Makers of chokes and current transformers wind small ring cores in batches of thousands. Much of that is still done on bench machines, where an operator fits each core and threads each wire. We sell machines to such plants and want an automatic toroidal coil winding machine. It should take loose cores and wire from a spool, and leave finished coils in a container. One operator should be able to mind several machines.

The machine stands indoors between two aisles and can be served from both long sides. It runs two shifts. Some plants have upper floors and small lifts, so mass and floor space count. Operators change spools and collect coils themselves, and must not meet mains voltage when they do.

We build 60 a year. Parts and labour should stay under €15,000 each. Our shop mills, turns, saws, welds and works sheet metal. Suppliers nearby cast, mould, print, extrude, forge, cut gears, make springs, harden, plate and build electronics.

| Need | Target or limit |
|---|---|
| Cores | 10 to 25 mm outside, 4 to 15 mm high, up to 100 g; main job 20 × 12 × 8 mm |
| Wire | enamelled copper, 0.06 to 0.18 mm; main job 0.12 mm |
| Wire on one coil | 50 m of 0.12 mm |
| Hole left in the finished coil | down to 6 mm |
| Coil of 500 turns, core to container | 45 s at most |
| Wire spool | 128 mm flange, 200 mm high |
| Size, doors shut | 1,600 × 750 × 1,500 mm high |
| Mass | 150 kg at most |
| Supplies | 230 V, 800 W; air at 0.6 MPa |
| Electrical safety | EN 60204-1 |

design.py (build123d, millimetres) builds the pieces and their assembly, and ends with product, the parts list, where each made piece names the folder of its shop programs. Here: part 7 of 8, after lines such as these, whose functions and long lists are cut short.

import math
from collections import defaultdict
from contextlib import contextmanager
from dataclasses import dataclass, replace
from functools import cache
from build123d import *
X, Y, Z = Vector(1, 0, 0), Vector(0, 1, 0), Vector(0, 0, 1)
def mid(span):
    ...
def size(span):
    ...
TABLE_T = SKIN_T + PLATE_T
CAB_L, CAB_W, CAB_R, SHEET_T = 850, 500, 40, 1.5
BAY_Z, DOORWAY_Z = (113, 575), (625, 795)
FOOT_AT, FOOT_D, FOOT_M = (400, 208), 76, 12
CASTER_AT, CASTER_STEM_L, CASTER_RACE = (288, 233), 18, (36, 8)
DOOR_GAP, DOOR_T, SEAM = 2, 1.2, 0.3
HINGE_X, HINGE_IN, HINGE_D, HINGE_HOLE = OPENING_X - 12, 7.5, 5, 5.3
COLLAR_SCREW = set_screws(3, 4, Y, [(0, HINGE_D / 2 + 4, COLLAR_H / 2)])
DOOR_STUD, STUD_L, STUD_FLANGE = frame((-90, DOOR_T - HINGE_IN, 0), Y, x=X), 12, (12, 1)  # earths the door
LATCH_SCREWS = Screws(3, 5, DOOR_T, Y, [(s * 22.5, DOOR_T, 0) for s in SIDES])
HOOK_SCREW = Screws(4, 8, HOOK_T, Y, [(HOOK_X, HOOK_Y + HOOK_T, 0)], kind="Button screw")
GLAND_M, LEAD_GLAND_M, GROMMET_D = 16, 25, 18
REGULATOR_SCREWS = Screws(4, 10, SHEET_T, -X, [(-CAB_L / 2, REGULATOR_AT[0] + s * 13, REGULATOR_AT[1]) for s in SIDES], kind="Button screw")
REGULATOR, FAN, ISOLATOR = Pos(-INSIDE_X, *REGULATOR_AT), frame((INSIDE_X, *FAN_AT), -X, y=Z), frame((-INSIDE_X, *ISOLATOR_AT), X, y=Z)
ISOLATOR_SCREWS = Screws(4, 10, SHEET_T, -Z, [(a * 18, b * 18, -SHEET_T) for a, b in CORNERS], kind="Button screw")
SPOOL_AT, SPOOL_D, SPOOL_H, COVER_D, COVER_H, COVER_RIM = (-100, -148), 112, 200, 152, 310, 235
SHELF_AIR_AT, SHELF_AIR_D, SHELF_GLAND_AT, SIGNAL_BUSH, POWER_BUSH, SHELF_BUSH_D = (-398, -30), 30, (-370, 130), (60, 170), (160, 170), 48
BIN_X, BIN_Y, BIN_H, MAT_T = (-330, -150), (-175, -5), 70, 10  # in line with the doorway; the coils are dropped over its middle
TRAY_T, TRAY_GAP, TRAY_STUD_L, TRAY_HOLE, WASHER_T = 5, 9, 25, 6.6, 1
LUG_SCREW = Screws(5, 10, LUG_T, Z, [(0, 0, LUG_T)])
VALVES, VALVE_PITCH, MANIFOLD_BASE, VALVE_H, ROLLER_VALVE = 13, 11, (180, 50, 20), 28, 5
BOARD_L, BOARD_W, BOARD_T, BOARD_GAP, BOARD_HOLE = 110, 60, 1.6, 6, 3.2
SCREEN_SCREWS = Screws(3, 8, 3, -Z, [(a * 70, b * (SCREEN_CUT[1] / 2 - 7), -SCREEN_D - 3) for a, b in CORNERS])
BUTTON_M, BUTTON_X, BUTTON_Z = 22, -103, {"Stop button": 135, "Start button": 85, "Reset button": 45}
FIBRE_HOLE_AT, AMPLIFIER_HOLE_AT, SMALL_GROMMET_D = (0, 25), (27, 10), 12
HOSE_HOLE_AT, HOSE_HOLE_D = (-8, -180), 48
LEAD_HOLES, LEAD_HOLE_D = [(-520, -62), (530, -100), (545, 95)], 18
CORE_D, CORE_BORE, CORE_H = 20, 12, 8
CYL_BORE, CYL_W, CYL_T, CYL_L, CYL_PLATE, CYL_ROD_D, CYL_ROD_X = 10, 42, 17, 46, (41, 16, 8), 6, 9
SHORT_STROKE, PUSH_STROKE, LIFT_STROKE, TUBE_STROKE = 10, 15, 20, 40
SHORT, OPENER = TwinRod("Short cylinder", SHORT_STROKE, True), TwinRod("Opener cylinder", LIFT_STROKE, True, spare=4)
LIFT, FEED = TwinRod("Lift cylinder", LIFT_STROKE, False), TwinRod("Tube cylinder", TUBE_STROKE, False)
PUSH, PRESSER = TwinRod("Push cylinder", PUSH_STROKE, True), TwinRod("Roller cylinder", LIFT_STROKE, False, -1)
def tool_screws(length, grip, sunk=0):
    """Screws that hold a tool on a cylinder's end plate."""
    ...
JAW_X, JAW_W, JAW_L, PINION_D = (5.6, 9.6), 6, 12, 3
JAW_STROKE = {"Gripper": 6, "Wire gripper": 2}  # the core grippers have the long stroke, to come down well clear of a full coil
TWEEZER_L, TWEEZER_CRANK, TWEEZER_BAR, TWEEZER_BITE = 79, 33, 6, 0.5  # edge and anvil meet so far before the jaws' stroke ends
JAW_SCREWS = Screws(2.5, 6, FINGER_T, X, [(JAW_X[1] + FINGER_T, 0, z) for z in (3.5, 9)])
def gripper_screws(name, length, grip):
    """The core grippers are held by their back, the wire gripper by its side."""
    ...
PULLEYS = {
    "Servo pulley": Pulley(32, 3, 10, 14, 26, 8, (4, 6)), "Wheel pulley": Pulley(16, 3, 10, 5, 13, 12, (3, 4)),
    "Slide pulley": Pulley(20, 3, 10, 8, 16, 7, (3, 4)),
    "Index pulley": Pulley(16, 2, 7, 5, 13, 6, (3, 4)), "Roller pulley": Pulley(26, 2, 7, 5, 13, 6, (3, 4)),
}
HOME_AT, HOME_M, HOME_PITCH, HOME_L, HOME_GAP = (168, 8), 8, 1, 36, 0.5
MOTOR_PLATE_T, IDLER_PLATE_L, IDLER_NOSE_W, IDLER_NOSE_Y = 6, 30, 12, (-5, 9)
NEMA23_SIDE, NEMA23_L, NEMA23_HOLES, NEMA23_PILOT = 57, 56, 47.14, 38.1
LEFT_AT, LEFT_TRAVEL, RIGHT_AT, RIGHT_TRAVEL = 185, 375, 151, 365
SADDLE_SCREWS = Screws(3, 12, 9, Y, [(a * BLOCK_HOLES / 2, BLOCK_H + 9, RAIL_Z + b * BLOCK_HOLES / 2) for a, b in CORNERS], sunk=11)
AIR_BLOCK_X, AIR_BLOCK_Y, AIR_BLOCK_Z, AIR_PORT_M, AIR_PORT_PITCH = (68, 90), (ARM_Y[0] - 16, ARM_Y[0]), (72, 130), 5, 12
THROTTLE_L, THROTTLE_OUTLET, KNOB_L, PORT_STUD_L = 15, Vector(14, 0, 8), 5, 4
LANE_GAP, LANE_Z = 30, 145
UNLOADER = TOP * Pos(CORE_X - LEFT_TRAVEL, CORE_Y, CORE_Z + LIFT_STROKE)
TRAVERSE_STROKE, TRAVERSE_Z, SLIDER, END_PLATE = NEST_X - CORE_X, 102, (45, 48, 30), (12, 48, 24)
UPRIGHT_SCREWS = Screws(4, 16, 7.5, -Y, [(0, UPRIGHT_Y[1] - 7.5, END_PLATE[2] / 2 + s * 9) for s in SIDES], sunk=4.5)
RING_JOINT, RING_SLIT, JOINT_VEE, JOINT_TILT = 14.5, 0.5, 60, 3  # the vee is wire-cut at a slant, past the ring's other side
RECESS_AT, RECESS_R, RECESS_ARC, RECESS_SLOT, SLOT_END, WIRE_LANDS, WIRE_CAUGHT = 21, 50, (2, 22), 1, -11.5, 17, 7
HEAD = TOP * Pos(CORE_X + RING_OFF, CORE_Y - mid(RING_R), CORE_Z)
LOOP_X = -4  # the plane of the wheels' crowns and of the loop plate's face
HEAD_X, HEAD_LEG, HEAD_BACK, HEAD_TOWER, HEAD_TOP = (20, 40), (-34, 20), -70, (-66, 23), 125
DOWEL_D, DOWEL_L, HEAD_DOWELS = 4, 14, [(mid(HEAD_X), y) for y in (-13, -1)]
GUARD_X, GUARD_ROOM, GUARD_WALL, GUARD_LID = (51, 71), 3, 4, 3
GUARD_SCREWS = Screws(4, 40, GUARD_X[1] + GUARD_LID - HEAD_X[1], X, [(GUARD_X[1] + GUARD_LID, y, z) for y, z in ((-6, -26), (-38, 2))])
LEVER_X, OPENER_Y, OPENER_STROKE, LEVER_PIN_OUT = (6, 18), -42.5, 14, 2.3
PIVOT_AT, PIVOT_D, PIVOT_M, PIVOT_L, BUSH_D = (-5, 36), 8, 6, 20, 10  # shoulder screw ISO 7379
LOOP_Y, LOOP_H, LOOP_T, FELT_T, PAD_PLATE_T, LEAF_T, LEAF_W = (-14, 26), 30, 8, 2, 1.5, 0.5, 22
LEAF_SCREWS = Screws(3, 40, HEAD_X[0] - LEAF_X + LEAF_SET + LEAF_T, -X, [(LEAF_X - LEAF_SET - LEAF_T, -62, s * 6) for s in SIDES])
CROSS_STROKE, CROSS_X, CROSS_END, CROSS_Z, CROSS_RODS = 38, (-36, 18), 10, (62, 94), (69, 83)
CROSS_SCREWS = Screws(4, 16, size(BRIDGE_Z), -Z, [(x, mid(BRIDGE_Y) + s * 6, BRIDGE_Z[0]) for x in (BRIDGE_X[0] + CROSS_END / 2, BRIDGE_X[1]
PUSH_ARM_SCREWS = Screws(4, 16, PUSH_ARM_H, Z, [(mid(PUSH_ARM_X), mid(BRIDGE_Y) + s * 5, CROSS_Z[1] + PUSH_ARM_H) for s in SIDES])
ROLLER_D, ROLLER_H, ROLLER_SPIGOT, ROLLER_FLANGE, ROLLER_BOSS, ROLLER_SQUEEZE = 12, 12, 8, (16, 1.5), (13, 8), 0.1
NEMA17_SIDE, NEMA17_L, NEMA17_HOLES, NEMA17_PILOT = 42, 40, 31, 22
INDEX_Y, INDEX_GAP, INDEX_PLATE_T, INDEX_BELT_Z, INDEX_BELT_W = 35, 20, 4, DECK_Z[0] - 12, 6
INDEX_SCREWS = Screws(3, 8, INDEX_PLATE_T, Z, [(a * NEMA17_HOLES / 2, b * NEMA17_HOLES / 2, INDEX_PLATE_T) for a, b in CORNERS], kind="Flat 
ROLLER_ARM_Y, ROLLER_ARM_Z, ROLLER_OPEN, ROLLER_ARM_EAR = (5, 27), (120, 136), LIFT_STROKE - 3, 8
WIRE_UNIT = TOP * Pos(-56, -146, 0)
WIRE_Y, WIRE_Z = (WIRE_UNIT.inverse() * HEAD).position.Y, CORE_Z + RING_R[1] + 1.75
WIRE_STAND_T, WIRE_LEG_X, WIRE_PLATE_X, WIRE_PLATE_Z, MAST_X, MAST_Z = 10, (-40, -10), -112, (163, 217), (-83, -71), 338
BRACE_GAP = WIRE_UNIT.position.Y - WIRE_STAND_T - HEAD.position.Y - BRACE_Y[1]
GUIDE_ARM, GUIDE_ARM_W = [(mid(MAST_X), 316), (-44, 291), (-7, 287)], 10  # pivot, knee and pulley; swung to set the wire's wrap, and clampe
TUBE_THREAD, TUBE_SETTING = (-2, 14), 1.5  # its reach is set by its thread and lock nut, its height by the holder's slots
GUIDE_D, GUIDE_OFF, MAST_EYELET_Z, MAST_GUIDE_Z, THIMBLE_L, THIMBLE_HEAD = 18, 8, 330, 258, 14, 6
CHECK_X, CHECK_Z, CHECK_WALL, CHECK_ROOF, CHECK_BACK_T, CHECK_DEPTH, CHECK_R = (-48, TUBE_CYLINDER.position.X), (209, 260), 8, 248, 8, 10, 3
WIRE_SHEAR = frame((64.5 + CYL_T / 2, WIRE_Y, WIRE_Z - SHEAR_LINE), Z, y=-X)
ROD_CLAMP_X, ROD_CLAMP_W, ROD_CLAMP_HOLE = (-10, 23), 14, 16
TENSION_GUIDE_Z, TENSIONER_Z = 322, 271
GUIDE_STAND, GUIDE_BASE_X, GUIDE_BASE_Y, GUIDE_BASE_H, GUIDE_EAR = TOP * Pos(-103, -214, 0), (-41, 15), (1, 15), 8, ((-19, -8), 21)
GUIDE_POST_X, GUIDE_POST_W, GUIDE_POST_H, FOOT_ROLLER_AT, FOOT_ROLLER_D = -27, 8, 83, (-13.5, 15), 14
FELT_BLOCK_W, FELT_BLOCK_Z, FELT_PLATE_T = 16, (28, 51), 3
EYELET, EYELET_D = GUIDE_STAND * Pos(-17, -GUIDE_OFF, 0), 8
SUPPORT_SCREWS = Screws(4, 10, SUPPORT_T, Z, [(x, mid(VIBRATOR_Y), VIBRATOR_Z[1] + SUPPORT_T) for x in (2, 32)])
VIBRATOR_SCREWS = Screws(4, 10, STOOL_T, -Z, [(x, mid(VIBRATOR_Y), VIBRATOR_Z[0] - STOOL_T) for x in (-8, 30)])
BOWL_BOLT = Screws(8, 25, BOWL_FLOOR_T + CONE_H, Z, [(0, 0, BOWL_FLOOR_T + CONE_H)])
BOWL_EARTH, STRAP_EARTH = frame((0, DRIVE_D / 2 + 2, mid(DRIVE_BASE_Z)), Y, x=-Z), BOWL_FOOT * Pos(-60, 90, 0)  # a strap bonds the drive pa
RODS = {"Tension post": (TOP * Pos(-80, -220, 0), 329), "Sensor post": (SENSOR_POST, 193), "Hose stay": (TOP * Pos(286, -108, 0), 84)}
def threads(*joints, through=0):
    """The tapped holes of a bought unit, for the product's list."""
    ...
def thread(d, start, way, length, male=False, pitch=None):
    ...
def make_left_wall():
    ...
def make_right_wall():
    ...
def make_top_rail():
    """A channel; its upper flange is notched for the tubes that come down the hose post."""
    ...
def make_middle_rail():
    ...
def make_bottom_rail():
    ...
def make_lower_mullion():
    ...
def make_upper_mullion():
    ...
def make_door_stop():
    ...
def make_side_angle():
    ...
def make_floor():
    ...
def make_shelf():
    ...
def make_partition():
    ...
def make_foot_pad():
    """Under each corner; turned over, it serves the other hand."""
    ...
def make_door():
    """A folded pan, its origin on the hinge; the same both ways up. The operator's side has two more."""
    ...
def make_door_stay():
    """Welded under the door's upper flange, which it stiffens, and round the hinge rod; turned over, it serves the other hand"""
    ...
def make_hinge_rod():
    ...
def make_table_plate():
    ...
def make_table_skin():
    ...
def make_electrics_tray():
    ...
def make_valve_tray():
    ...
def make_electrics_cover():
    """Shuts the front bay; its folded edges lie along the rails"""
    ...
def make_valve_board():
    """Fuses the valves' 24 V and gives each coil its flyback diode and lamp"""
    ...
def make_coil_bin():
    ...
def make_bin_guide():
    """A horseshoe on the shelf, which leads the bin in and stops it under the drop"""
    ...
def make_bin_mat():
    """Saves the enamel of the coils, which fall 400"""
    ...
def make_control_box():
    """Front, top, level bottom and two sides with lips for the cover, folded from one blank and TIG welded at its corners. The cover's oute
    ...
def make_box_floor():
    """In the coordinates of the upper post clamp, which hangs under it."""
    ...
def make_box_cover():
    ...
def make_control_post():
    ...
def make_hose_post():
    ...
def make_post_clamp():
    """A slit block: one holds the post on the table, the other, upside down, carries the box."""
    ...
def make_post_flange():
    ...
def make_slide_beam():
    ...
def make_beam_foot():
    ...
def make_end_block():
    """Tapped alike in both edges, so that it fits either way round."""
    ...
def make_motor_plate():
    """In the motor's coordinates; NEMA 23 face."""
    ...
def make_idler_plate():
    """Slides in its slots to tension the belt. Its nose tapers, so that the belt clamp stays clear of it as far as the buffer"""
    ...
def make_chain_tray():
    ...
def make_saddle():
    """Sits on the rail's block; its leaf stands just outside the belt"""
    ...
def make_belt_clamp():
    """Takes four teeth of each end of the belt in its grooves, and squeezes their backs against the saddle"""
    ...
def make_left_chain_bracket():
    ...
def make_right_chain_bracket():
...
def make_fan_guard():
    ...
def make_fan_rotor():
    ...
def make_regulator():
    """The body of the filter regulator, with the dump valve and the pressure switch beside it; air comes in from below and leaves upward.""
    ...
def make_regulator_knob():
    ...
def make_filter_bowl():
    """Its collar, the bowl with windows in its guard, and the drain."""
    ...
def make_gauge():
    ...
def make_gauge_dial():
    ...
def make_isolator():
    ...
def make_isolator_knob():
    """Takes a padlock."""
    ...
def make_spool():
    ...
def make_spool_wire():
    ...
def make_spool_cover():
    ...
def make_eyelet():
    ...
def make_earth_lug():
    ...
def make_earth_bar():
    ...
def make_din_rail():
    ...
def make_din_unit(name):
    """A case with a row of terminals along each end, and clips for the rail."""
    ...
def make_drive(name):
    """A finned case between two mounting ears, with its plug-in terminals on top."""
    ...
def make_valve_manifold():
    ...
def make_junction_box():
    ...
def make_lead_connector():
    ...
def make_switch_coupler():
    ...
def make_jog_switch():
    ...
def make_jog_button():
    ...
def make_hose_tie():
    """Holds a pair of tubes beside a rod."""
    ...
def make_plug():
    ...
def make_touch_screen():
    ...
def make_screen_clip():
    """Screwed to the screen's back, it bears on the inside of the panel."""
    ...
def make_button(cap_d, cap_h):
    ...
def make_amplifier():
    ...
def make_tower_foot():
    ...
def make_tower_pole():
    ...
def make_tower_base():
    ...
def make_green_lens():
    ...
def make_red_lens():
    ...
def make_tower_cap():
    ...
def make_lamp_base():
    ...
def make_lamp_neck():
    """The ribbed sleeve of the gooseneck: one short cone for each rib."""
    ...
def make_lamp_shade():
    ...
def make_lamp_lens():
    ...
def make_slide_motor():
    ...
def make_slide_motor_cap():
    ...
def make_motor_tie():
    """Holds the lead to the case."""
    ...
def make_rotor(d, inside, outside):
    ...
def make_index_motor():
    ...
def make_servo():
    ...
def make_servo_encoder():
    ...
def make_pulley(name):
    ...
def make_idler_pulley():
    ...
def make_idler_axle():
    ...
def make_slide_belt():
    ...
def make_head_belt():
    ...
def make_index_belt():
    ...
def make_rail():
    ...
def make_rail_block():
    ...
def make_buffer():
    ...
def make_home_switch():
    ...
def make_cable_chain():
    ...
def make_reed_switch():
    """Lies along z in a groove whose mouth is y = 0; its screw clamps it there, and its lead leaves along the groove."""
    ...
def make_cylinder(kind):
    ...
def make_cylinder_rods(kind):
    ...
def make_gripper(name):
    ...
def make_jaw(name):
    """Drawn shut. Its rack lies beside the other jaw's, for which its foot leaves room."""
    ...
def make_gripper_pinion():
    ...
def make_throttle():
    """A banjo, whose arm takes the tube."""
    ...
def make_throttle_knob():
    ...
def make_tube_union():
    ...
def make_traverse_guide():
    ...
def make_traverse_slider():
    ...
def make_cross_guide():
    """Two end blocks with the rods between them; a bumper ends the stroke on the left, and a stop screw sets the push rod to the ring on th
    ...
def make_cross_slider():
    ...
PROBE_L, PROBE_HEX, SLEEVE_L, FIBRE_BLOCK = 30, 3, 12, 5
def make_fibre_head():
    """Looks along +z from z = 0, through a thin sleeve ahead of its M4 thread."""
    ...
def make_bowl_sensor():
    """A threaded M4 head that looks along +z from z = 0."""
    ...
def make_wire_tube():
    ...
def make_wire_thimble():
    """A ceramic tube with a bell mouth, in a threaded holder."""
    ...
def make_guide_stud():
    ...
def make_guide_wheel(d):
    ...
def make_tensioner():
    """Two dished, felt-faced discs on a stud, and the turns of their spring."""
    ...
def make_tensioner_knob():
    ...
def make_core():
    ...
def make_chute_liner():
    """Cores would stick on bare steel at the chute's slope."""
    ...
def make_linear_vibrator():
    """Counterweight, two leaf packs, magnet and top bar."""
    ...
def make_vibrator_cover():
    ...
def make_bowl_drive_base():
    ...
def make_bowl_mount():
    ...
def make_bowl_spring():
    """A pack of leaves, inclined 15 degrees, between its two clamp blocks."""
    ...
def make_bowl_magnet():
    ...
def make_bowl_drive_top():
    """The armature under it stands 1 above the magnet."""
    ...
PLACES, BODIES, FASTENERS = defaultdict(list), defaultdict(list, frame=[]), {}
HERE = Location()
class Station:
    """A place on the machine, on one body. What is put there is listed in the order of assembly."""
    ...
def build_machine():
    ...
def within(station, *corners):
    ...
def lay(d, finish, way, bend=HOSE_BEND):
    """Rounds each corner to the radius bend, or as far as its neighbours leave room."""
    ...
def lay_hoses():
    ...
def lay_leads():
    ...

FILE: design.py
def lay_wire():
    """Over the spool's end, up through the cover and the eyelets of shelf and table, past roller and wiper, between the felt discs, through two thimbles and round two pulleys to the clamp and the nozzle."""
    spool, unit, r = Station(Pos(*SPOOL_AT, BAY_Z[0])), Station(WIRE_UNIT), GUIDE_D / 2 - 1
    tensioner, upper = (Station(RODS["Tension post"][0] * Pos(ROD_CLAMP_HOLE, 0, z)) for z in (TENSIONER_Z, TENSION_GUIDE_Z))
    side, mast, (arm_x, arm_z), (foot_x, foot_z), small = ROD_CLAMP_W / 2 + GUIDE_OFF, mid(MAST_X), GUIDE_ARM[-1], FOOT_ROLLER_AT, FOOT_ROLLER_D / 2 - 1
    face, plane = GUIDE_BASE_Y[0] - 0.15, GUIDE_BASE_Y[0] - GUIDE_OFF
    way = within(spool, (SPOOL_D / 2 + 0.2, 0, SPOOL_H / 2), (SPOOL_D / 2 + 4, 0, SPOOL_H + 10), (0, 0, COVER_H - 20), (0, 0, DOORWAY_Z[0] - BAY_Z[0] + 1))
    way += within(Station(EYELET), (0, 0, -16), (0, 0, 3))
    way += within(Station(GUIDE_STAND), (foot_x - small - 1, plane, foot_z + 3), (0, face, FELT_BLOCK_Z[0] - 1), (0, face, FELT_BLOCK_Z[1] + 4)) + within(tensioner, (-3, -side, -16), (-3, -side, 16))
    way += within(upper, (0, -side - 2, 0), (0, side - 4, 0)) + within(unit, (mast, -2 * WIRE_STAND_T - THIMBLE_HEAD - 4, MAST_EYELET_Z), (mast, -2, MAST_EYELET_Z))
    way += within(unit, (arm_x + r + 2, GUIDE_OFF, arm_z + r - 2), (arm_x + r, GUIDE_OFF, arm_z - r + 2), (mast - r, GUIDE_OFF, MAST_GUIDE_Z + r - 2), (mast - r, GUIDE_OFF, MAST_GUIDE_Z - r), (mast + 6, GUIDE_OFF + 1, MAST_GUIDE_Z - r - 3))
    way += within(unit.at(body="wire tube"), (CHECK_X[0] - THIMBLE_HEAD - 3, WIRE_Y, WIRE_Z), (WIRE_SHEAR.position.X - CYL_T / 2, WIRE_Y, WIRE_Z))
    lay(0.3, "copper", way, r)


# ================================================================ the list of pieces
STEEL, SHEET, ALU, ALU_SHEET, INOX, TURNED = "mild steel S235", "steel DC01", "aluminium 6061-T6", "aluminium 5052-H32", "stainless steel 304", "stainless steel 303"
GREY, CREAM, BEIGE, BLACK, WHITE = "#a4a5a8 paint", "#e9e0b8 paint", "#d3c6a5 paint", "#141414 plastic", "#ecebe4 plastic"
MADE = [  # material, finish, pieces
    (SHEET, GREY, ["Left wall", "Right wall", "Top rail", "Door stop", "Floor", "Shelf", "Partition"]),
    (STEEL, GREY, ["Middle rail", "Bottom rail", "Lower mullion", "Upper mullion", "Side angle", "Foot pad", "Bin guide"]),
    (SHEET, CREAM, ["Door", "Electrics cover"]),
    (STEEL, CREAM, ["Door stay"]),
    (SHEET, BEIGE, ["Control box", "Box cover"]),
    (STEEL, BEIGE, ["Box floor"]),
    (INOX, "chrome", ["Table skin"]),
    (ALU_SHEET, "aluminium", ["Table plate", "Electrics tray", "Valve tray", "Coil bin"]),
    ("FR4", "#1c6b3a plastic", ["Valve board"]),
    (ALU, "aluminium", ["Control post", "Hose post", "Post clamp", "Post flange", "Slide beam", "Beam foot", "End block", "Motor plate", "Idler plate", "Chain tray", "Saddle", "Belt clamp",
                        "Unloader column", "Unloader bar", "Corner block", "Unloader cheek", "Draw-off arm", "Gripper adapter", "Traverse post", "Loader upright", "Loader arm", "Head plate", "Servo plate", "Opener lever", "Bridge",
                        "Push arm", "Roller deck", "Index plate", "Roller slide", "Roller stand", "Roller arm", "Wire stand", "Tube holder", "Shear arm", "Rod clamp",
                        "Wire mast", "Guide arm", "Clamp body", "Guide base", "Guide upright", "Wiper block", "Wiper plate", "Belt fender", "Tie comb", "Bowl cone", "Bowl pillar"]),
    (ALU, "#74766f anodised aluminium", ["Belt guard", "Side block", "Side arm", "Core track"]),
    (ALU, "#1f5fb4 anodised aluminium", ["Head brace"]),
    (ALU, "#24463f anodised aluminium", ["Air block"]),
    ("steel C45", "nickel", ["Tension post", "Sensor post", "Hose stay"]),
    (INOX, "stainless steel", ["Left chain bracket", "Right chain bracket", "Core finger", "Loop plate", "Pad plate", "Track support", "Lane cover",
                               "Feeder stool", "Bowl wall", "Bowl floor", "Bowl ramp", "Bowl wiper", "Bowl spout", "Chute", "Chute carrier", "Chute apron"]),
    (TURNED, "stainless steel", ["Drive wheel shaft", "Idle wheel shaft", "Opener wheel shaft", "Wheel flange", "Lever eccentric", "Roller hub"]),
    ("stainless steel 420", "stainless steel", ["Wire punch", "Opener fork", "Tweezer", "Tweezer blade"]),
    ("spring steel", "steel", ["Storage ring"]),  # 51CrV4, hardened and tempered to 50 HRC
    ("alloy steel 42CrMo4", "steel", ["Roller shaft", "Idle roller shaft"]),
    ("alloy steel 42CrMo4", "nickel", ["Hinge rod"]),
    ("spring steel", "steel", ["Wire slider", "Pad spring", "Pawl spring"]),
    ("stainless spring steel 301", "stainless steel", ["Wire clip"]),
    ("tool steel O1", "blackened steel", ["Shear anvil", "Shear blade"]),
    ("TPU", "#e8dfc0 plastic", ["Wheel tyre"]),
    ("rubber NBR", "black rubber", ["Roller sleeve"]),
    ("felt", "#d8d2c4 plastic", ["Loop felt", "Wiper felt"]),
    ("foam", "#303234 plastic", ["Bin mat"]),
    ("acetal (POM)", WHITE, ["Clamp pawl"]),
]
FLEXIBLE = ["Storage ring", "Wire slider", "Wire clip", "Pad spring", "Shear anvil", "Cable chain"]
PROPS = ["Core", "Spool", "Spool wire"]
STANDARDS = {"Screw": "ISO4762", "Flat screw": "ISO10642", "Button screw": "ISO7380", "Set screw": "ISO4026"}


def bought(name, **parts):
    """The pieces of one bought unit: each is (finish, grams), or (finish, grams, threads)."""
    entries = {}
    for piece, (finish, grams, *tapped) in parts.items():
        material = next((word for word in ("rubber", "aluminium", "copper", "brass") if word in finish), "PC" if "plastic" in finish or finish == "clear" else "steel")
        entries[piece.replace("_", " ")] = {"bought": name, "finish": finish, "material": material, "grams": grams, **({"threads": tapped[0]} if tapped else {})}
    return entries


def stud(d, start, way, length, pitch=None):
    return [thread(d, start, way, length, True, pitch)]


def piece_list():
    pieces = {name: {"folder": name.lower().replace(" ", "_").replace("-", "_"), "material": material, "finish": finish} for material, finish, names in MADE for name in names}
    pieces |= {name: {"bought": f"{STANDARDS[s.kind]} M{s.d:g}x{s.length:g}"} for name, s in FASTENERS.items()}
    pieces |= {"Nut M4": {"bought": "ISO4032 M4"}, "Nut M5": {"bought": "ISO4032 M5"}, "Nut M12": {"bought": "ISO4032 M12"}, "Dowel": {"bought": f"ISO2338 {DOWEL_D}x{DOWEL_L}"}, "Clip": {"bought": "DIN6799 4"},
               "Clinch nut": {"bought": "CLINCH M3"}, "Washer M5": {"bought": "ISO7089 M5"}, "Mains gland": {"bought": "GLAND M16", "finish": BLACK}, "Mains gland nut": {"bought": "ISO4035 M16x1.5"}}
    dark, black_metal, rubber, reed = "#3a3d40 plastic", "#101010 paint", "black rubber", (BLACK, 1)
    units = [
        bought("flanged ball bearing F625ZZ 5 x 16 x 5", Bearing_outer_ring=("steel", 4), Bearing_inner_ring=("steel", 1.5)),
        bought("flanged bronze bush 8 x 10 x 14", Pivot_bush=("brass", 4)),
        bought("shoulder screw 8 x 20, M6", Pivot_screw=("blackened steel", 15, stud(PIVOT_M, (0, 0, 0), -Z, 11))),
        bought("shoulder screw 4 x 8, M3", Pawl_screw=("steel", 2, stud(3, (0, 0, 0), -Z, 7))),
        bought("diamond locating pin, head 4, shank 3 m6", Diamond_pin=("steel", 0.8)),
        bought("hardened and ground dowel pin 4 m6 x 14, ISO 8734", Lever_pin=("steel", 1.4)),
        bought("shim washer 5 x 8 x 0.5", Shim=("steel", 0.1)),
        *[bought(f"spacer {d:g} x {length:g}", **{name: ("aluminium", round(d * d * length / 700, 1))}) for name, (d, _, length) in SPACERS.items()],
        bought("nylon washer 5.3 x 10 x 2", Door_washer=(WHITE, 0.1)),
        bought("set collar DIN 705, bore 5", Hinge_collar=("zinc steel", 2.6, threads(COLLAR_SCREW.at(Pos(0, -1.5, 0)), through=2.5))),
        *[bought(f"weld stud M5 x {length} with a wide flange", **{name: ("steel", 0.2 * length, stud(5, (0, 0, STUD_FLANGE[1]), Z, length - STUD_FLANGE[1]))})
          for name, length in (("Weld stud", STUD_L), ("Tray stud", TRAY_STUD_L))],
        bought("cable gland M25 with an insert for several leads", Lead_gland=(BLACK, 14, stud(LEAD_GLAND_M, (0, 0, 0), -Z, 8, 1.5))),
        bought("lock nut M25 x 1.5 for a gland", Lead_gland_nut=(BLACK, 3, [thread(LEAD_GLAND_M, (0, 0, 0), Z, 6, pitch=1.5)])),
        bought("rubber grommet for an 18 mm hole", Wall_grommet=(rubber, 1)),
        bought("rubber grommet for a 12 mm hole", Small_grommet=(rubber, 0.5)),
        bought("rubber grommet for a 30 mm hole", Shelf_grommet=(rubber, 2)),
        bought("rubber grommet for a 48 mm hole", Shelf_bush=(rubber, 4)),
        bought("long rubber grommet for an 18 mm hole", Lead_bush=("grey rubber", 1.5)),
        bought("long rubber grommet for a 48 mm hole", Hose_bush=("grey rubber", 5)),
        bought("levelling foot M12, base 76", Foot_base=(BLACK, 70), Foot_stem=("zinc steel", 60, stud(FOOT_M, (0, 0, 35), Z, 62))),
        bought("swivel caster 2.5 inch with M12 stem, 80 kg", Caster_fork=("zinc steel", 190, stud(FOOT_M, (0, 0, 0), Z, CASTER_STEM_L)), Caster_wheel=("#ddd9a4 plastic", 45)),
        bought("flush paddle latch with lock and return spring", Latch=("chrome", 50, threads(LATCH_SCREWS, through=4)), Latch_paddle=("chrome", 32, threads(replace(HOOK_SCREW, grip=0)))),
        bought("hook for a paddle latch", Latch_hook=("zinc steel", 10)),
        bought("fan 80 x 25, 24 V 2 W", Fan=(BLACK, 55), Fan_rotor=(BLACK, 25)),
        bought("finger guard for an 80 mm fan", Fan_guard=(BLACK, 8)),
        bought("filter regulator 0.6 MPa with gauge, pressure switch and 24 V dump valve", Regulator=(BLACK, 300, threads(REGULATOR_SCREWS.at(HERE, REGULATOR))),
               Regulator_knob=(BLACK, 20), Filter_bowl=("#8b8f93 plastic", 45), Gauge=(BLACK, 50), Gauge_dial=("#c9cac6 plastic", 5)),
        bought("spool of enamelled wire 0.12 mm", Spool=("#26343c plastic", 350), Spool_wire=("copper", 4000)),
        bought("clear pay-off cover 150", Spool_cover=("clear", 250)),
        bought("ceramic eyelet in a nylon holder, 8 x 10", Eyelet=(BLACK, 1.5)),
        bought("ring lug M5 with toothed washer", Earth_lug=("brass", 2)),
        bought("earth bar, 7 ways", Earth_bar=("brass", 55)),
        bought("top-hat rail 35 x 7.5, EN 60715", DIN_rail=("zinc steel", 190)),
        bought("two-pole main switch 230 V 20 A with detent, lockable", Isolator=("#8b8f93 plastic", 130, threads(ISOLATOR_SCREWS)), Isolator_knob=("#c81e1e plastic", 15)),
        bought("two-pole circuit breaker C10 with 30 mA residual-current trip, 230 V", Breaker=(WHITE, 240)),
        bought("contactor 12 A, coil 24 V 3 W", Contactor=(dark, 380)),
        bought("safety relay 24 V, two channels, with reset", Safety_relay=("#e2b90f plastic", 180)),
        bought("power supply 230 V to 24 V 10 A", Power_supply=("aluminium", 1000)),
        bought("PLC 24 V, 40 inputs, 40 transistor outputs, four pulse axes", PLC=(dark, 1200)),
        bought("sensor junction box 24 V, 24 ways, with one multi-core lead", Junction_box=(dark, 130)),
        bought("sensor plug coupler 24 V, three ways", Switch_coupler=("#3c4a2a plastic", 20)),
        bought("switch box with two push buttons, 24 V", Jog_switch=(BLACK, 12), Jog_button=(WHITE, 0.2)),
        bought("banjo flow control valve M5 for 4 mm tube", Throttle=("nickel", 7, stud(AIR_PORT_M, (0, 0, 0), -Z, PORT_STUD_L) + stud(3, (0, 0, THROTTLE_L), Z, KNOB_L - 1)),
               Throttle_knob=(BLACK, 0.5, [thread(3, (0, 0, THROTTLE_L), Z, KNOB_L - 1)])),
        bought("push-in union M5 for 4 mm tube", Tube_union=("nickel", 3, stud(AIR_PORT_M, (0, 0, 0), -Z, PORT_STUD_L))),
        bought("terminal strip, 12 ways, with earth and four 2 A fuse terminals", Terminal_strip=("#8b8f93 plastic", 120)),
        bought("two-channel vibratory feeder controller 230 V 2 A", Feeder_controller=(dark, 600)),
        bought("microstepping stepper drive 24 V 4.2 A", Stepper_drive=(black_metal, 280)),
        bought("servo drive 230 V 400 W", Servo_drive=(dark, 900)),
        bought(f"manifold of {VALVES} 5/2 solenoid valves, 24 V 0.4 W, one with a pressure regulator", Valve_manifold=("aluminium", 1080)),
        bought("mains plug 250 V 10 A with earth", Mains_plug=("#f0cc10 plastic", 60)),
        bought("7 inch touch screen 24 V", Touch_screen=(dark, 600, threads(SCREEN_SCREWS))),
        bought("panel clip for a touch screen", Screen_clip=("zinc steel", 8)),
        *[bought(kind, **{name: (finish, 45, stud(BUTTON_M, (0, 0, 0), -Z, 14, 1.5))}) for name, kind, finish in (
            ("Stop button", "latching emergency stop button 22 mm, two break contacts", "#c81e1e plastic"), ("Start button", "push button 22 mm, green", "#1e9a3c plastic"),
            ("Reset button", "push button 22 mm, blue", "#1e5ac8 plastic"))],
        bought("ring nut M22 for a push button", Button_nut=(BLACK, 3, [thread(BUTTON_M, (0, 0, 0), Z, 6, pitch=1.5)])),
        bought("fibre sensor amplifier 24 V", Fibre_amplifier=("#26282a plastic", 30)),
        bought("signal tower 24 V LED, red and green, on a pole", Tower_foot=(WHITE, 35), Tower_pole=("#dcdcd8 paint", 50), Tower_base=(WHITE, 70),
               Green_lens=("#149a2c plastic", 40), Red_lens=("#a80e1e plastic", 40), Tower_cap=(WHITE, 15)),
        bought("gooseneck LED machine lamp 24 V 7 W", Lamp_base=(BLACK, 180), Lamp_neck=(BLACK, 420), Lamp_shade=(BLACK, 170), Lamp_lens=("clear", 20)),
        bought("NEMA 23 stepper motor 1.0 N m 2.8 A", Slide_motor=(black_metal, 660), Slide_motor_cap=("aluminium", 10), Slide_rotor=("steel", 29)),
        bought("cable tie 4 x 250", Motor_tie=(WHITE, 1)),
        bought("cable tie 4 x 100", Hose_tie=(WHITE, 0.4)),
        bought("in-line plug and socket, three poles, 250 V", Lead_connector=(WHITE, 5)),
        bought("NEMA 17 stepper motor 0.4 N m 1.5 A", Index_motor=(black_metal, 270, threads(INDEX_SCREWS)), Index_rotor=("steel", 9)),
        bought("AC servo motor 60 mm 400 W 1.27 N m 3000 rpm with 17 bit encoder", Servo=("#2a2b2d paint", 1050), Servo_encoder=(BLACK, 90), Servo_rotor=("steel", 130)),
        *[bought(f"timing pulley {p.pitch}M, {p.teeth} teeth, bore {p.bore}", **{name: ("aluminium", round(p.radius**2 * p.width / 70), threads(p.set_screw, through=p.screw[1]))}) for name, p in PULLEYS.items()],
        bought("idler pulley 3M, 20 teeth, with ball bearings and M5 axle", Idler_pulley=("aluminium", 9), Idler_axle=("steel", 4, stud(5, (0, 0, 0), Z, MOTOR_PLATE_T))),
        bought("open timing belt 3M x 9", Slide_belt=(rubber, 25)),
        bought("timing belt 315-3M x 9", Head_belt=(rubber, 8)),
        bought("timing belt 160-2M x 6", Index_belt=(rubber, 2)),
        bought("profile rail MGN12 with block MGN12H", Rail=("steel", 300), Rail_block=("steel", 54, threads(SADDLE_SCREWS, through=4))),
        bought("rubber buffer 10 x 12, stud M4", Buffer=(rubber, 3, stud(4, (0, 0, 0), -Z, 8))),
        bought("inductive switch M8, 24 V", Home_switch=("steel", 15, stud(HOME_M, (0, 0, 0), Z, 23, HOME_PITCH))),
        bought("cable chain 15 x 23, R20", Cable_chain=(BLACK, 110)),
        *[bought(f"twin-rod air cylinder, bore 10, stroke {kind.stroke}, {'rear' if kind.rear_ports else 'side' if kind.side > 0 else 'left-hand side'} ports, with two reed switches 24 V",
                 **{kind.name: ("aluminium", 60 + kind.stroke), kind.name + " rods": ("steel", 35 + kind.stroke // 2, threads(tool_screws(8, 0), through=8)), kind.name + " switch": reed})
          for kind in (SHORT, PUSH, OPENER, LIFT, PRESSER, FEED)],
        *[bought(f"finger air cylinder, bore 10, stroke {2 * stroke}, parallel jaws linked by rack and pinion, with a reed switch 24 V",
                 **{name: ("aluminium", 41 + 2 * stroke, threads(gripper_screws(name, 5, 0))), name + " jaw": ("steel", 5, threads(JAW_SCREWS, through=4)), name + " pinion": ("steel", 0.4), name + " switch": reed})
          for name, stroke in JAW_STROKE.items()],
        bought(f"magnetically coupled rodless air cylinder with guides, bore 10, stroke {TRAVERSE_STROKE}, with two reed switches 24 V",
               Traverse_guide=("steel", 640), Traverse_slider=("aluminium", 170, threads(UPRIGHT_SCREWS)), Traverse_switch=reed),
        bought("twin-rod slide air cylinder, bore 10, with stop screws and two reed switches 24 V",
               Cross_guide=("aluminium", 120, threads(CROSS_SCREWS)), Cross_slider=("aluminium", 90, threads(PUSH_ARM_SCREWS, through=7.5)), Cross_slide_switch=reed),
        bought("reflective fibre head M4 with sleeve and side exit", Fibre_head=("steel", 4, stud(4, (0, 0, -SLEEVE_L), -Z, PROBE_L))),
        bought("inductive vibration sensor M4, 24 V", Bowl_sensor=("steel", 4, stud(4, (0, 0, 0), -Z, PROBE_L))),
        bought("ruby-tipped winding nozzle 2.5 with an M4 shank", Wire_tube=("steel", 3, stud(4, (0, 0, TUBE_THREAD[0]), Z, size(TUBE_THREAD)))),
        bought("ceramic wire guide in a threaded holder M4", Wire_thimble=("steel", 2, stud(4, (0, 0, 0), -Z, THIMBLE_L))),
        bought("ceramic wire pulley 16 on a stud M4", Foot_roller_stud=("steel", 4, stud(4, (0, 0, 0), -Z, 6)), Foot_roller=("#6e2f2a plastic", 2)),
        bought("ceramic wire pulley 20 on a stud M4", Guide_stud=("steel", 4, stud(4, (0, 0, 0), -Z, 6)), Guide_wheel=(BLACK, 3)),
        bought("felt disc tensioner with spring and knob", Tensioner=("steel", 25, stud(4, (0, 0, 0), -Z, 8)), Tensioner_knob=(BLACK, 4)),
        bought("linear vibratory feeder 230 V 20 W", Linear_vibrator=("aluminium", 900, threads(SUPPORT_SCREWS, VIBRATOR_SCREWS)), Vibrator_cover=("#4f9470 paint", 15)),
        bought("vibratory bowl drive 140, 230 V 60 W", Bowl_drive_base=(black_metal, 3200, threads(LUG_SCREW.at(BOWL_EARTH))), Bowl_magnet=("blackened steel", 550), Bowl_spring=("blackened steel", 70),
               Bowl_drive_top=("aluminium", 520, threads(BOWL_BOLT)), Bowl_mount=(rubber, 15, stud(6, (0, 0, 0), -Z, 10))),
        bought("self-adhesive glass cloth tape, PTFE coated, 19 x 0.25", Chute_liner=("#b9b3a4 plastic", 1.5)),
        bought("self-adhesive rubber pad 8 x 4 x 1", Tweezer_pad=(rubber, 0.05)),
        bought("ferrite ring core 20 x 12 x 8", Core=("#2f7d4f paint", 8)),
    ]
    for unit in units:
        pieces |= unit
    for flag, names in (("flexible", FLEXIBLE), ("prop", PROPS)):
        for name in names:
            pieces[name][flag] = True
    for name, material in (("Core", "ferrite"), ("Chute liner", "glass cloth"), ("Door washer", "PA6")):
        pieces[name]["material"] = material
    return pieces


SPACERS = {"Tray spacer": (12, 5.5, TRAY_GAP - STUD_FLANGE[1]), "Board spacer": (6, 3.4, BOARD_GAP), "Loop spacer": (7, 3.4, HEAD_X[0] - LOOP_X - LOOP_T),
           "Pad spacer": (7, 3.4, LEAF_SCREWS.grip - LEAF_T), "Index spacer": (10, 4.5, INDEX_GAP), "Lane spacer": (8, 3.4, LANE_GAP),
           "Guard spacer": (8, 4.5, GUARD_SCREWS.grip - GUARD_LID), "Brace spacer": (8, 4.5, BRACE_GAP), "Wiper stem": (8, 4.5, FELT_BLOCK_Z[0] - GUIDE_BASE_H)}


def copies(name, piece):
    return [place * piece for place in PLACES[name]]


def show():
    """One cycle: load a core, shut the ring, only then bring the tube, store the wire, hook it on the slider, cut it once two turns hold it, wind, nip off and draw out the rest, and take the coil away."""
    grip, shut, recess_up = JAW_STROKE["Gripper"] + JAW_X[1] - CORE_D / 2, JAW_STROKE["Wire gripper"] - TWEEZER_BITE, 90 - RING_JOINT - RECESS_AT
    index, over_bin = 360 * CORE_D / ROLLER_D, mid(BIN_X) - UNLOADER.position.X  # one turn of the core
    steps = [
        (0.2, {"loader lift": LIFT_STROKE}), (0.15, {"loader gripper": grip}), (0.2, {"loader lift": 0, "ring opener": OPENER_STROKE, "third roller": -ROLLER_OPEN}),
        (0.6, {"loader": TRAVERSE_STROKE}), (0.2, {"loader lift": LIFT_STROKE}), (0.1, {"third roller": 0}), (0.15, {"loader gripper": 0}), (0.2, {"loader lift": 0}),
        (0.6, {"loader": 0}), (0.1, {"ring opener": 0}), (0.1, {"ring": recess_up - WIRE_LANDS}), (0.2, {"wire tube": TUBE_STROKE}), (0.1, {"wire clamp": SHORT_STROKE}), (0.1, {"ring": recess_up - WIRE_CAUGHT}),
        (0.1, {"wire clamp": 0}), (0.6, {"ring": 1080}), (0.2, {"wire tube": 0}), (0.1, {"push rod": PUSH_STROKE}), (0.2, {"ring": 860}), (0.1, {"push rod": 0}),
        (0.3, {"cross slide": CROSS_STROKE, "ring": 0}), (0.1, {"wire shear": SHORT_STROKE}), (0.1, {"wire shear": 0}),
        (1.0, {"ring": -1440, "core index": index, "idle roller": index, "core": -360, "cross slide": 0}), (0.5, {"right slide": RIGHT_TRAVEL - 8}), (0.1, {"ring": -1660}),
        (0.1, {"right slide": RIGHT_TRAVEL}), (0.1, {"draw-off gripper": shut}), (0.6, {"right slide": 0, "ring": -1800}), (0.1, {"draw-off gripper": 0, "ring opener": OPENER_STROKE}),
        (0.6, {"left slide": LEFT_TRAVEL}), (0.2, {"unloader lift": LIFT_STROKE}), (0.15, {"unloader gripper": grip}), (0.1, {"third roller": -ROLLER_OPEN}), (0.2, {"unloader lift": 0}),
        (0.5, {"left slide": over_bin}), (0.15, {"unloader gripper": 0}), (0.2, {"left slide": 0, "ring opener": 0}),
    ]
    return [{"move": move, "seconds": seconds} for seconds, move in steps]


if __name__ == "__main__":
    build_machine()
    lay_hoses()
    lay_leads()
    lay_wire()
    head = Station(HEAD)
    assembly = Compound(children=[
        *copies("Right wall", make_right_wall()),  # Right wall
        *copies("Bottom rail", make_bottom_rail()),  # Bottom rail
        *copies("Middle rail", make_middle_rail()),  # Middle rail
        *copies("Top rail", make_top_rail()),  # Top rail
        *copies("Left wall", make_left_wall()),  # Left wall
        *copies("Lower mullion", make_lower_mullion()),  # Lower mullion
        *copies("Upper mullion", make_upper_mullion()),  # Upper mullion
        *copies("Floor", make_floor()),  # Floor
        *copies("Partition", make_partition()),  # Partition
        *copies("Shelf", make_shelf()),  # Shelf
        *copies("Tray stud", make_weld_stud(TRAY_STUD_L)),  # Tray stud
        *copies("Bin guide", make_bin_guide()),  # Bin guide
        *copies("Door stop", make_door_stop()),  # Door stop
        *copies("Side angle", make_side_angle()),  # Side angle
        *copies("Foot pad", make_foot_pad()),  # Foot pad
        *copies("Caster fork", make_caster_fork()),  # Caster fork
        *copies("Caster wheel", make_caster_wheel()),  # Caster wheel
        *copies("Foot base", make_foot_base()),  # Foot base
        *copies("Foot stem", make_foot_stem()),  # Foot stem
        *copies("Nut M12", make_nut(12, 18, 10.8)),  # Nut M12
        *copies("Regulator", make_regulator()),  # Regulator
        *copies("Regulator knob", make_regulator_knob()),  # Regulator knob
        *copies("Filter bowl", make_filter_bowl()),  # Filter bowl
        *copies("Gauge", make_gauge()),  # Gauge
        *copies("Gauge dial", make_gauge_dial()),  # Gauge dial
        *copies("Fan", make_fan_frame()),  # Fan
        *copies("Fan rotor", make_fan_rotor()),  # Fan rotor
        *copies("Fan guard", make_fan_guard()),  # Fan guard
        *copies("Isolator", make_isolator()),  # Isolator
        *copies("Isolator knob", make_isolator_knob()),  # Isolator knob
        *copies("Nut M4", make_nut(4, 7, 3.2)),  # Nut M4
        *copies("Mains gland", make_gland(GLAND_M, 19, 8.2)),  # Mains gland
        *copies("Mains gland nut", make_nut(GLAND_M, 24, 8)),  # Mains gland nut
        *copies("Lead gland", make_gland(LEAD_GLAND_M, 29, 14.2)),  # Lead gland
        *copies("Lead gland nut", make_nut(LEAD_GLAND_M, 32, 6)),  # Lead gland nut
        *copies("Wall grommet", make_grommet(GROMMET_D, SHEET_T)),  # Wall grommet
        *copies("Small grommet", make_grommet(SMALL_GROMMET_D, SHEET_T)),  # Small grommet
        *copies("Shelf grommet", make_grommet(SHELF_AIR_D, SHEET_T)),  # Shelf grommet
        *copies("Shelf bush", make_grommet(SHELF_BUSH_D, SHEET_T)),  # Shelf bush
        *copies("Tray spacer", make_spacer(*SPACERS["Tray spacer"])),  # Tray spacer
        *copies("Electrics tray", make_electrics_tray()),  # Electrics tray
        *copies("DIN rail", make_din_rail()),  # DIN rail
        *copies("Breaker", make_din_unit("Breaker")),  # Breaker
        *copies("Contactor", make_din_unit("Contactor")),  # Contactor
        *copies("Safety relay", make_din_unit("Safety relay")),  # Safety relay
        *copies("Power supply", make_din_unit("Power supply")),  # Power supply
        *copies("PLC", make_din_unit("PLC")),  # PLC
        *copies("Terminal strip", make_din_unit("Terminal strip")),  # Terminal strip
        *copies("Feeder controller", make_drive("Feeder controller")),  # Feeder controller
        *copies("Stepper drive", make_drive("Stepper drive")),  # Stepper drive
        *copies("Servo drive", make_drive("Servo drive")),  # Servo drive
        *copies("Earth bar", make_earth_bar()),  # Earth bar
        *copies("Washer M5", make_spacer(10, 5.3, WASHER_T)),  # Washer M5
        *copies("Valve tray", make_valve_tray()),  # Valve tray
        *copies("Junction box", make_junction_box()),  # Junction box
        *copies("Valve manifold", make_valve_manifold()),  # Valve manifold
        *copies("Board spacer", make_spacer(*SPACERS["Board spacer"])),  # Board spacer
        *copies("Valve board", make_valve_board()),  # Valve board
        *copies("Earth lug", make_earth_lug()),  # Earth lug
        *copies("Nut M5", make_nut(5, 8, 4.7)),  # Nut M5
        *copies("Coil bin", make_coil_bin()),  # Coil bin
        *copies("Bin mat", make_bin_mat()),  # Bin mat
        *copies("Spool", make_spool()),  # Spool
        *copies("Spool wire", make_spool_wire()),  # Spool wire
        *copies("Spool cover", make_spool_cover()),  # Spool cover
        *copies("Door washer", make_spacer(10, HINGE_HOLE, DOOR_GAP)),  # Door washer
        *copies("Door", make_door()),  # Door
        *copies("Door stay", make_door_stay()),  # Door stay
        *copies("Weld stud", make_weld_stud(STUD_L)),  # Weld stud
        *copies("Latch", make_latch_body()),  # Latch
        *copies("Latch paddle", make_latch_paddle()),  # Latch paddle

        *copies("Hinge collar", make_hinge_collar()),  # Hinge collar
        *copies("Hinge rod", make_hinge_rod()),  # Hinge rod
        *copies("Latch hook", make_latch_hook()),  # Latch hook
        *copies("Table plate", make_table_plate()),  # Table plate
        *copies("Table skin", make_table_skin()),  # Table skin
        *copies("Dowel", make_dowel()),  # Dowel
        *copies("Diamond pin", make_diamond_pin()),  # Diamond pin
        *copies("Hose bush", make_grommet(HOSE_HOLE_D, TABLE_T)),  # Hose bush
        *copies("Lead bush", make_grommet(LEAD_HOLE_D, TABLE_T)),  # Lead bush
        *copies("Post flange", make_post_flange()),  # Post flange
        *copies("Roller deck", make_roller_deck()),  # Roller deck
        *copies("Bearing outer ring", make_bearing_outer()),  # Bearing outer ring
        *copies("Bearing inner ring", make_bearing_inner()),  # Bearing inner ring
        *copies("Roller shaft", make_roller_shaft()),  # Roller shaft
        *copies("Roller hub", make_roller_hub()),  # Roller hub
        *copies("Roller sleeve", make_roller_sleeve()),  # Roller sleeve
        *copies("Roller pulley", make_pulley("Roller pulley")),  # Roller pulley
        *copies("Shim", make_shim()),  # Shim
        *copies("Index plate", make_index_plate()),  # Index plate
        *copies("Index spacer", make_spacer(*SPACERS["Index spacer"])),  # Index spacer
        *copies("Index motor", make_index_motor()),  # Index motor
        *copies("Index rotor", make_rotor(5, NEMA17_L - 6, 22)),  # Index rotor
        *copies("Index pulley", make_pulley("Index pulley")),  # Index pulley
        *copies("Index belt", make_index_belt()),  # Index belt
        *copies("Roller stand", make_roller_stand()),  # Roller stand
        *copies("Roller slide", make_roller_slide()),  # Roller slide
        *copies("Short cylinder switch", make_reed_switch()),  # Short cylinder switch
        *copies("Opener cylinder switch", make_reed_switch()),  # Opener cylinder switch
        *copies("Lift cylinder switch", make_reed_switch()),  # Lift cylinder switch
        *copies("Tube cylinder switch", make_reed_switch()),  # Tube cylinder switch
        *copies("Push cylinder switch", make_reed_switch()),  # Push cylinder switch
        *copies("Roller cylinder switch", make_reed_switch()),  # Roller cylinder switch
        *copies("Gripper switch", make_reed_switch()),  # Gripper switch
        *copies("Traverse switch", make_reed_switch()),  # Traverse switch
        *copies("Cross slide switch", make_reed_switch()),  # Cross slide switch
        *copies("Lift cylinder", make_cylinder(LIFT)),  # Lift cylinder
        *copies("Lift cylinder rods", make_cylinder_rods(LIFT)),  # Lift cylinder rods
        *copies("Roller cylinder", make_cylinder(PRESSER)),  # Roller cylinder
        *copies("Roller cylinder rods", make_cylinder_rods(PRESSER)),  # Roller cylinder rods
        *copies("Push cylinder", make_cylinder(PUSH)),  # Push cylinder
        *copies("Push cylinder rods", make_cylinder_rods(PUSH)),  # Push cylinder rods
        *copies("Roller arm", make_roller_arm()),  # Roller arm
        *copies("Idle roller shaft", make_idle_roller_shaft()),  # Idle roller shaft
        *copies("Clip", make_clip()),  # Clip
        *copies("Head plate", make_head_plate()),  # Head plate
        *copies("Fibre head", make_fibre_head()),  # Fibre head
        *copies("Opener lever", make_opener_lever()),  # Opener lever
        *copies("Pivot bush", make_pivot_bush()),  # Pivot bush
        *copies("Lever pin", make_dowel()),  # Lever pin
        *copies("Opener wheel shaft", make_opener_wheel_shaft()),  # Opener wheel shaft
        *copies("Wheel tyre", make_wheel_tyre()),  # Wheel tyre
        *copies("Pivot screw", make_pivot_screw()),  # Pivot screw
        *copies("Lever eccentric", make_lever_eccentric()),  # Lever eccentric
        *copies("Drive wheel shaft", make_drive_wheel_shaft()),  # Drive wheel shaft
        *copies("Idle wheel shaft", make_idle_wheel_shaft()),  # Idle wheel shaft
        *copies("Short cylinder", make_cylinder(SHORT)),  # Short cylinder
        *copies("Short cylinder rods", make_cylinder_rods(SHORT)),  # Short cylinder rods
        *copies("Opener cylinder", make_cylinder(OPENER)),  # Opener cylinder
        *copies("Opener cylinder rods", make_cylinder_rods(OPENER)),  # Opener cylinder rods
        *copies("Opener fork", make_opener_fork()),  # Opener fork
        *copies("Wire punch", make_wire_punch()),  # Wire punch
        *copies("Wheel flange", make_wheel_flange()),  # Wheel flange
        *copies("Loop spacer", make_spacer(*SPACERS["Loop spacer"])),  # Loop spacer
        *copies("Loop plate", make_loop_plate()),  # Loop plate
        *copies("Pad spacer", make_spacer(*SPACERS["Pad spacer"])),  # Pad spacer
        *copies("Pad plate", make_pad_plate()),  # Pad plate
        *copies("Pad spring", make_pad_spring()),  # Pad spring
        *copies("Loop felt", make_loop_felt()),  # Loop felt
        *copies("Servo", make_servo()),  # Servo
        *copies("Servo encoder", make_servo_encoder()),  # Servo encoder
        *copies("Servo rotor", make_rotor(14, 80, 30)),  # Servo rotor
        *copies("Servo pulley", make_pulley("Servo pulley")),  # Servo pulley
        *copies("Servo plate", make_servo_plate()),  # Servo plate
        *copies("Wheel pulley", make_pulley("Wheel pulley")),  # Wheel pulley
        *copies("Head belt", make_head_belt()),  # Head belt
        *copies("Guard spacer", make_spacer(*SPACERS["Guard spacer"])),  # Guard spacer
        *copies("Belt guard", make_belt_guard()),  # Belt guard
        *copies("Belt fender", make_belt_fender()),  # Belt fender
        *copies("Head brace", make_head_brace()),  # Head brace
        *copies("Tie comb", make_tie_comb()),  # Tie comb
        *copies("Brace spacer", make_spacer(*SPACERS["Brace spacer"])),  # Brace spacer
        *copies("Jog switch", make_jog_switch()),  # Jog switch
        *copies("Jog button", make_jog_button()),  # Jog button
        *copies("Side block", make_side_block()),  # Side block
        *copies("Side arm", make_side_arm()),  # Side arm
        *copies("Bridge", make_bridge()),  # Bridge
        *copies("Cross guide", make_cross_guide()),  # Cross guide
        *copies("Cross slider", make_cross_slider()),  # Cross slider
        *copies("Push arm", make_push_arm()),  # Push arm
        *copies("Shear anvil", make_shear_anvil()),  # Shear anvil
        *copies("Shear blade", make_shear_blade()),  # Shear blade
        *copies("Wire stand", make_wire_stand()),  # Wire stand
        *copies("Shear arm", make_shear_arm()),  # Shear arm
        *copies("Tube cylinder", make_cylinder(FEED)),  # Tube cylinder
        *copies("Tube cylinder rods", make_cylinder_rods(FEED)),  # Tube cylinder rods
        *copies("Tube holder", make_tube_holder()),  # Tube holder
        *copies("Wire tube", make_wire_tube()),  # Wire tube
        *copies("Clamp body", make_clamp_body()),  # Clamp body
        *copies("Clamp pawl", make_clamp_pawl()),  # Clamp pawl
        *copies("Pawl screw", make_pawl_screw()),  # Pawl screw
        *copies("Pawl spring", make_pawl_spring()),  # Pawl spring
        *copies("Wire thimble", make_wire_thimble()),  # Wire thimble
        *copies("Wire mast", make_wire_mast()),  # Wire mast
        *copies("Guide arm", make_guide_arm()),  # Guide arm
        *copies("Guide stud", make_guide_stud()),  # Guide stud
        *copies("Guide wheel", make_guide_wheel(GUIDE_D)),  # Guide wheel
        *copies("Foot roller stud", make_guide_stud()),  # Foot roller stud
        *copies("Foot roller", make_guide_wheel(FOOT_ROLLER_D)),  # Foot roller
        *copies("Eyelet", make_eyelet()),  # Eyelet
        *copies("Guide base", make_guide_base()),  # Guide base
        *copies("Guide upright", make_guide_upright()),  # Guide upright
        *copies("Wiper stem", make_spacer(*SPACERS["Wiper stem"])),  # Wiper stem
        *copies("Wiper block", make_wiper_block()),  # Wiper block
        *copies("Wiper felt", make_wiper_felt()),  # Wiper felt
        *copies("Wiper plate", make_wiper_plate()),  # Wiper plate
        *copies("Tension post", make_tension_post()),  # Tension post
        *copies("Sensor post", make_sensor_post()),  # Sensor post
        *copies("Hose stay", make_hose_stay()),  # Hose stay
        *copies("Rod clamp", make_rod_clamp()),  # Rod clamp
        *copies("Tensioner", make_tensioner()),  # Tensioner
        *copies("Tensioner knob", make_tensioner_knob()),  # Tensioner knob
        *copies("Slide beam", make_slide_beam()),  # Slide beam
        *copies("Beam foot", make_beam_foot()),  # Beam foot
        *copies("End block", make_end_block()),  # End block
        *copies("Rail", make_rail()),  # Rail
        *copies("Rail block", make_rail_block()),  # Rail block
        *copies("Buffer", make_buffer()),  # Buffer
        *copies("Home switch", make_home_switch()),  # Home switch
        *copies("Slide motor", make_slide_motor()),  # Slide motor
        *copies("Slide motor cap", make_slide_motor_cap()),  # Slide motor cap
        *copies("Slide rotor", make_rotor(8, NEMA23_L - 4, 21)),  # Slide rotor
        *copies("Slide pulley", make_pulley("Slide pulley")),  # Slide pulley
        *copies("Motor plate", make_motor_plate()),  # Motor plate
        *copies("Motor tie", make_motor_tie()),  # Motor tie
        *copies("Idler plate", make_idler_plate()),  # Idler plate
        *copies("Idler axle", make_idler_axle()),  # Idler axle
        *copies("Idler pulley", make_idler_pulley()),  # Idler pulley
        *copies("Slide belt", make_slide_belt()),  # Slide belt
        *copies("Saddle", make_saddle()),  # Saddle
        *copies("Belt clamp", make_belt_clamp()),  # Belt clamp
        *copies("Chain tray", make_chain_tray()),  # Chain tray
        *copies("Left chain bracket", make_left_chain_bracket()),  # Left chain bracket
        *copies("Clinch nut", make_clinch_nut()),  # Clinch nut
        *copies("Unloader column", make_unloader_column()),  # Unloader column
        *copies("Unloader bar", make_unloader_bar()),  # Unloader bar
        *copies("Corner block", make_corner_block()),  # Corner block
        *copies("Unloader cheek", make_unloader_cheek()),  # Unloader cheek
        *copies("Air block", make_air_block()),  # Air block
        *copies("Throttle", make_throttle()),  # Throttle
        *copies("Throttle knob", make_throttle_knob()),  # Throttle knob
        *copies("Tube union", make_tube_union()),  # Tube union
        *copies("Switch coupler", make_switch_coupler()),  # Switch coupler
        *copies("Cable chain", make_cable_chain()),  # Cable chain
        *copies("Gripper adapter", make_gripper_adapter()),  # Gripper adapter
        *copies("Gripper", make_gripper("Gripper")),  # Gripper
        *copies("Gripper jaw", make_jaw("Gripper")),  # Gripper jaw
        *copies("Gripper pinion", make_gripper_pinion()),  # Gripper pinion
        *copies("Core finger", make_core_finger()),  # Core finger
        *copies("Right chain bracket", make_right_chain_bracket()),  # Right chain bracket
        *copies("Wire gripper", make_gripper("Wire gripper")),  # Wire gripper
        *copies("Wire gripper jaw", make_jaw("Wire gripper")),  # Wire gripper jaw
        *copies("Wire gripper pinion", make_gripper_pinion()),  # Wire gripper pinion
        *copies("Wire gripper switch", make_reed_switch()),  # Wire gripper switch
        *copies("Tweezer", make_tweezer()),  # Tweezer
        *copies("Tweezer blade", make_tweezer_blade()),  # Tweezer blade
        *copies("Tweezer pad", make_tweezer_pad()),  # Tweezer pad
        *copies("Lane spacer", make_spacer(*SPACERS["Lane spacer"])),  # Lane spacer
        *copies("Draw-off arm", make_draw_off_arm()),  # Draw-off arm
        *copies("Feeder stool", make_feeder_stool()),  # Feeder stool
        *copies("Linear vibrator", make_linear_vibrator()),  # Linear vibrator
        *copies("Vibrator cover", make_vibrator_cover()),  # Vibrator cover
        *copies("Track support", make_track_support()),  # Track support
        *copies("Core track", make_core_track()),  # Core track
        *copies("Lane cover", make_lane_cover()),  # Lane cover
        *copies("Core", make_core()),  # Core
        *copies("Traverse post", make_traverse_post()),  # Traverse post
        *copies("Traverse guide", make_traverse_guide()),  # Traverse guide
        *copies("Traverse slider", make_traverse_slider()),  # Traverse slider
        *copies("Loader upright", make_loader_upright()),  # Loader upright
        *copies("Loader arm", make_loader_arm()),  # Loader arm
        *copies("Bowl pillar", make_bowl_pillar()),  # Bowl pillar
        *copies("Bowl drive base", make_bowl_drive_base()),  # Bowl drive base
        *copies("Bowl magnet", make_bowl_magnet()),  # Bowl magnet
        *copies("Bowl drive top", make_bowl_drive_top()),  # Bowl drive top
        *copies("Bowl spring", make_bowl_spring()),  # Bowl spring
        *copies("Bowl mount", make_bowl_mount()),  # Bowl mount
        *copies("Bowl wall", make_bowl_wall()),  # Bowl wall
        *copies("Bowl floor", make_bowl_floor()),  # Bowl floor
        *copies("Bowl ramp", make_bowl_ramp()),  # Bowl ramp
        *copies("Bowl spout", make_bowl_spout()),  # Bowl spout
        *copies("Bowl wiper", make_bowl_wiper()),  # Bowl wiper
        *copies("Bowl cone", make_bowl_cone()),  # Bowl cone
        *copies("Chute carrier", make_chute_carrier()),  # Chute carrier
        *copies("Chute apron", make_chute_apron()),  # Chute apron
        *copies("Chute", make_chute()),  # Chute
        *copies("Chute liner", make_chute_liner()),  # Chute liner
        *copies("Post clamp", make_post_clamp()),  # Post clamp
        *copies("Control post", make_control_post()),  # Control post
        *copies("Control box", make_control_box()),  # Control box
        *copies("Box floor", make_box_floor()),  # Box floor
        *copies("Touch screen", make_touch_screen()),  # Touch screen
        *copies("Screen clip", make_screen_clip()),  # Screen clip
        *copies("Stop button", make_button(38, 26)),  # Stop button
        *copies("Button nut", make_spacer(29, BUTTON_M, 6)),  # Button nut
        *copies("Start button", make_button(21, 12)),  # Start button
        *copies("Reset button", make_button(21, 12)),  # Reset button
        *copies("Fibre amplifier", make_amplifier()),  # Fibre amplifier
        *copies("Box cover", make_box_cover()),  # Box cover
        *copies("Hose post", make_hose_post()),  # Hose post
        *copies("Tower foot", make_tower_foot()),  # Tower foot
        *copies("Tower pole", make_tower_pole()),  # Tower pole
        *copies("Tower base", make_tower_base()),  # Tower base
        *copies("Green lens", make_green_lens()),  # Green lens
        *copies("Red lens", make_red_lens()),  # Red lens
        *copies("Tower cap", make_tower_cap()),  # Tower cap
        *copies("Lamp base", make_lamp_base()),  # Lamp base
        *copies("Lamp neck", make_lamp_neck()),  # Lamp neck
        *copies("Lamp shade", make_lamp_shade()),  # Lamp shade
        *copies("Lamp lens", make_lamp_lens()),  # Lamp lens
        *copies("Bowl sensor", make_bowl_sensor()),  # Bowl sensor
        *copies("Hose tie", make_hose_tie()),  # Hose tie
        *copies("Lead connector", make_lead_connector()),  # Lead connector
        *copies("Electrics cover", make_electrics_cover()),  # Electrics cover
        *copies("Storage ring", make_storage_ring()),  # Storage ring
        *copies("Wire clip", make_wire_clip()),  # Wire clip
        *copies("Wire slider", make_wire_slider()),  # Wire slider
        *copies("Mains plug", make_plug()),  # Mains plug
        *copies("Button screw M3x12", make_screw("Button screw", 3, 12)),  # Button screw M3x12
        *copies("Button screw M3x6", make_screw("Button screw", 3, 6)),  # Button screw M3x6
        *copies("Button screw M3x8", make_screw("Button screw", 3, 8)),  # Button screw M3x8
        *copies("Button screw M4x10", make_screw("Button screw", 4, 10)),  # Button screw M4x10
        *copies("Button screw M4x35", make_screw("Button screw", 4, 35)),  # Button screw M4x35
        *copies("Button screw M4x6", make_screw("Button screw", 4, 6)),  # Button screw M4x6
        *copies("Button screw M4x8", make_screw("Button screw", 4, 8)),  # Button screw M4x8
        *copies("Flat screw M3x10", make_screw("Flat screw", 3, 10)),  # Flat screw M3x10
        *copies("Flat screw M3x8", make_screw("Flat screw", 3, 8)),  # Flat screw M3x8
        *copies("Flat screw M4x12", make_screw("Flat screw", 4, 12)),  # Flat screw M4x12
        *copies("Flat screw M4x16", make_screw("Flat screw", 4, 16)),  # Flat screw M4x16
        *copies("Flat screw M4x35", make_screw("Flat screw", 4, 35)),  # Flat screw M4x35
        *copies("Flat screw M4x40", make_screw("Flat screw", 4, 40)),  # Flat screw M4x40
        *copies("Flat screw M6x16", make_screw("Flat screw", 6, 16)),  # Flat screw M6x16
        *copies("Screw M2.5x6", make_screw("Screw", 2.5, 6)),  # Screw M2.5x6
        *copies("Screw M3x10", make_screw("Screw", 3, 10)),  # Screw M3x10
        *copies("Screw M3x12", make_screw("Screw", 3, 12)),  # Screw M3x12
        *copies("Screw M3x14", make_screw("Screw", 3, 14)),  # Screw M3x14
        *copies("Screw M3x20", make_screw("Screw", 3, 20)),  # Screw M3x20
        *copies("Screw M3x35", make_screw("Screw", 3, 35)),  # Screw M3x35
        *copies("Screw M3x40", make_screw("Screw", 3, 40)),  # Screw M3x40
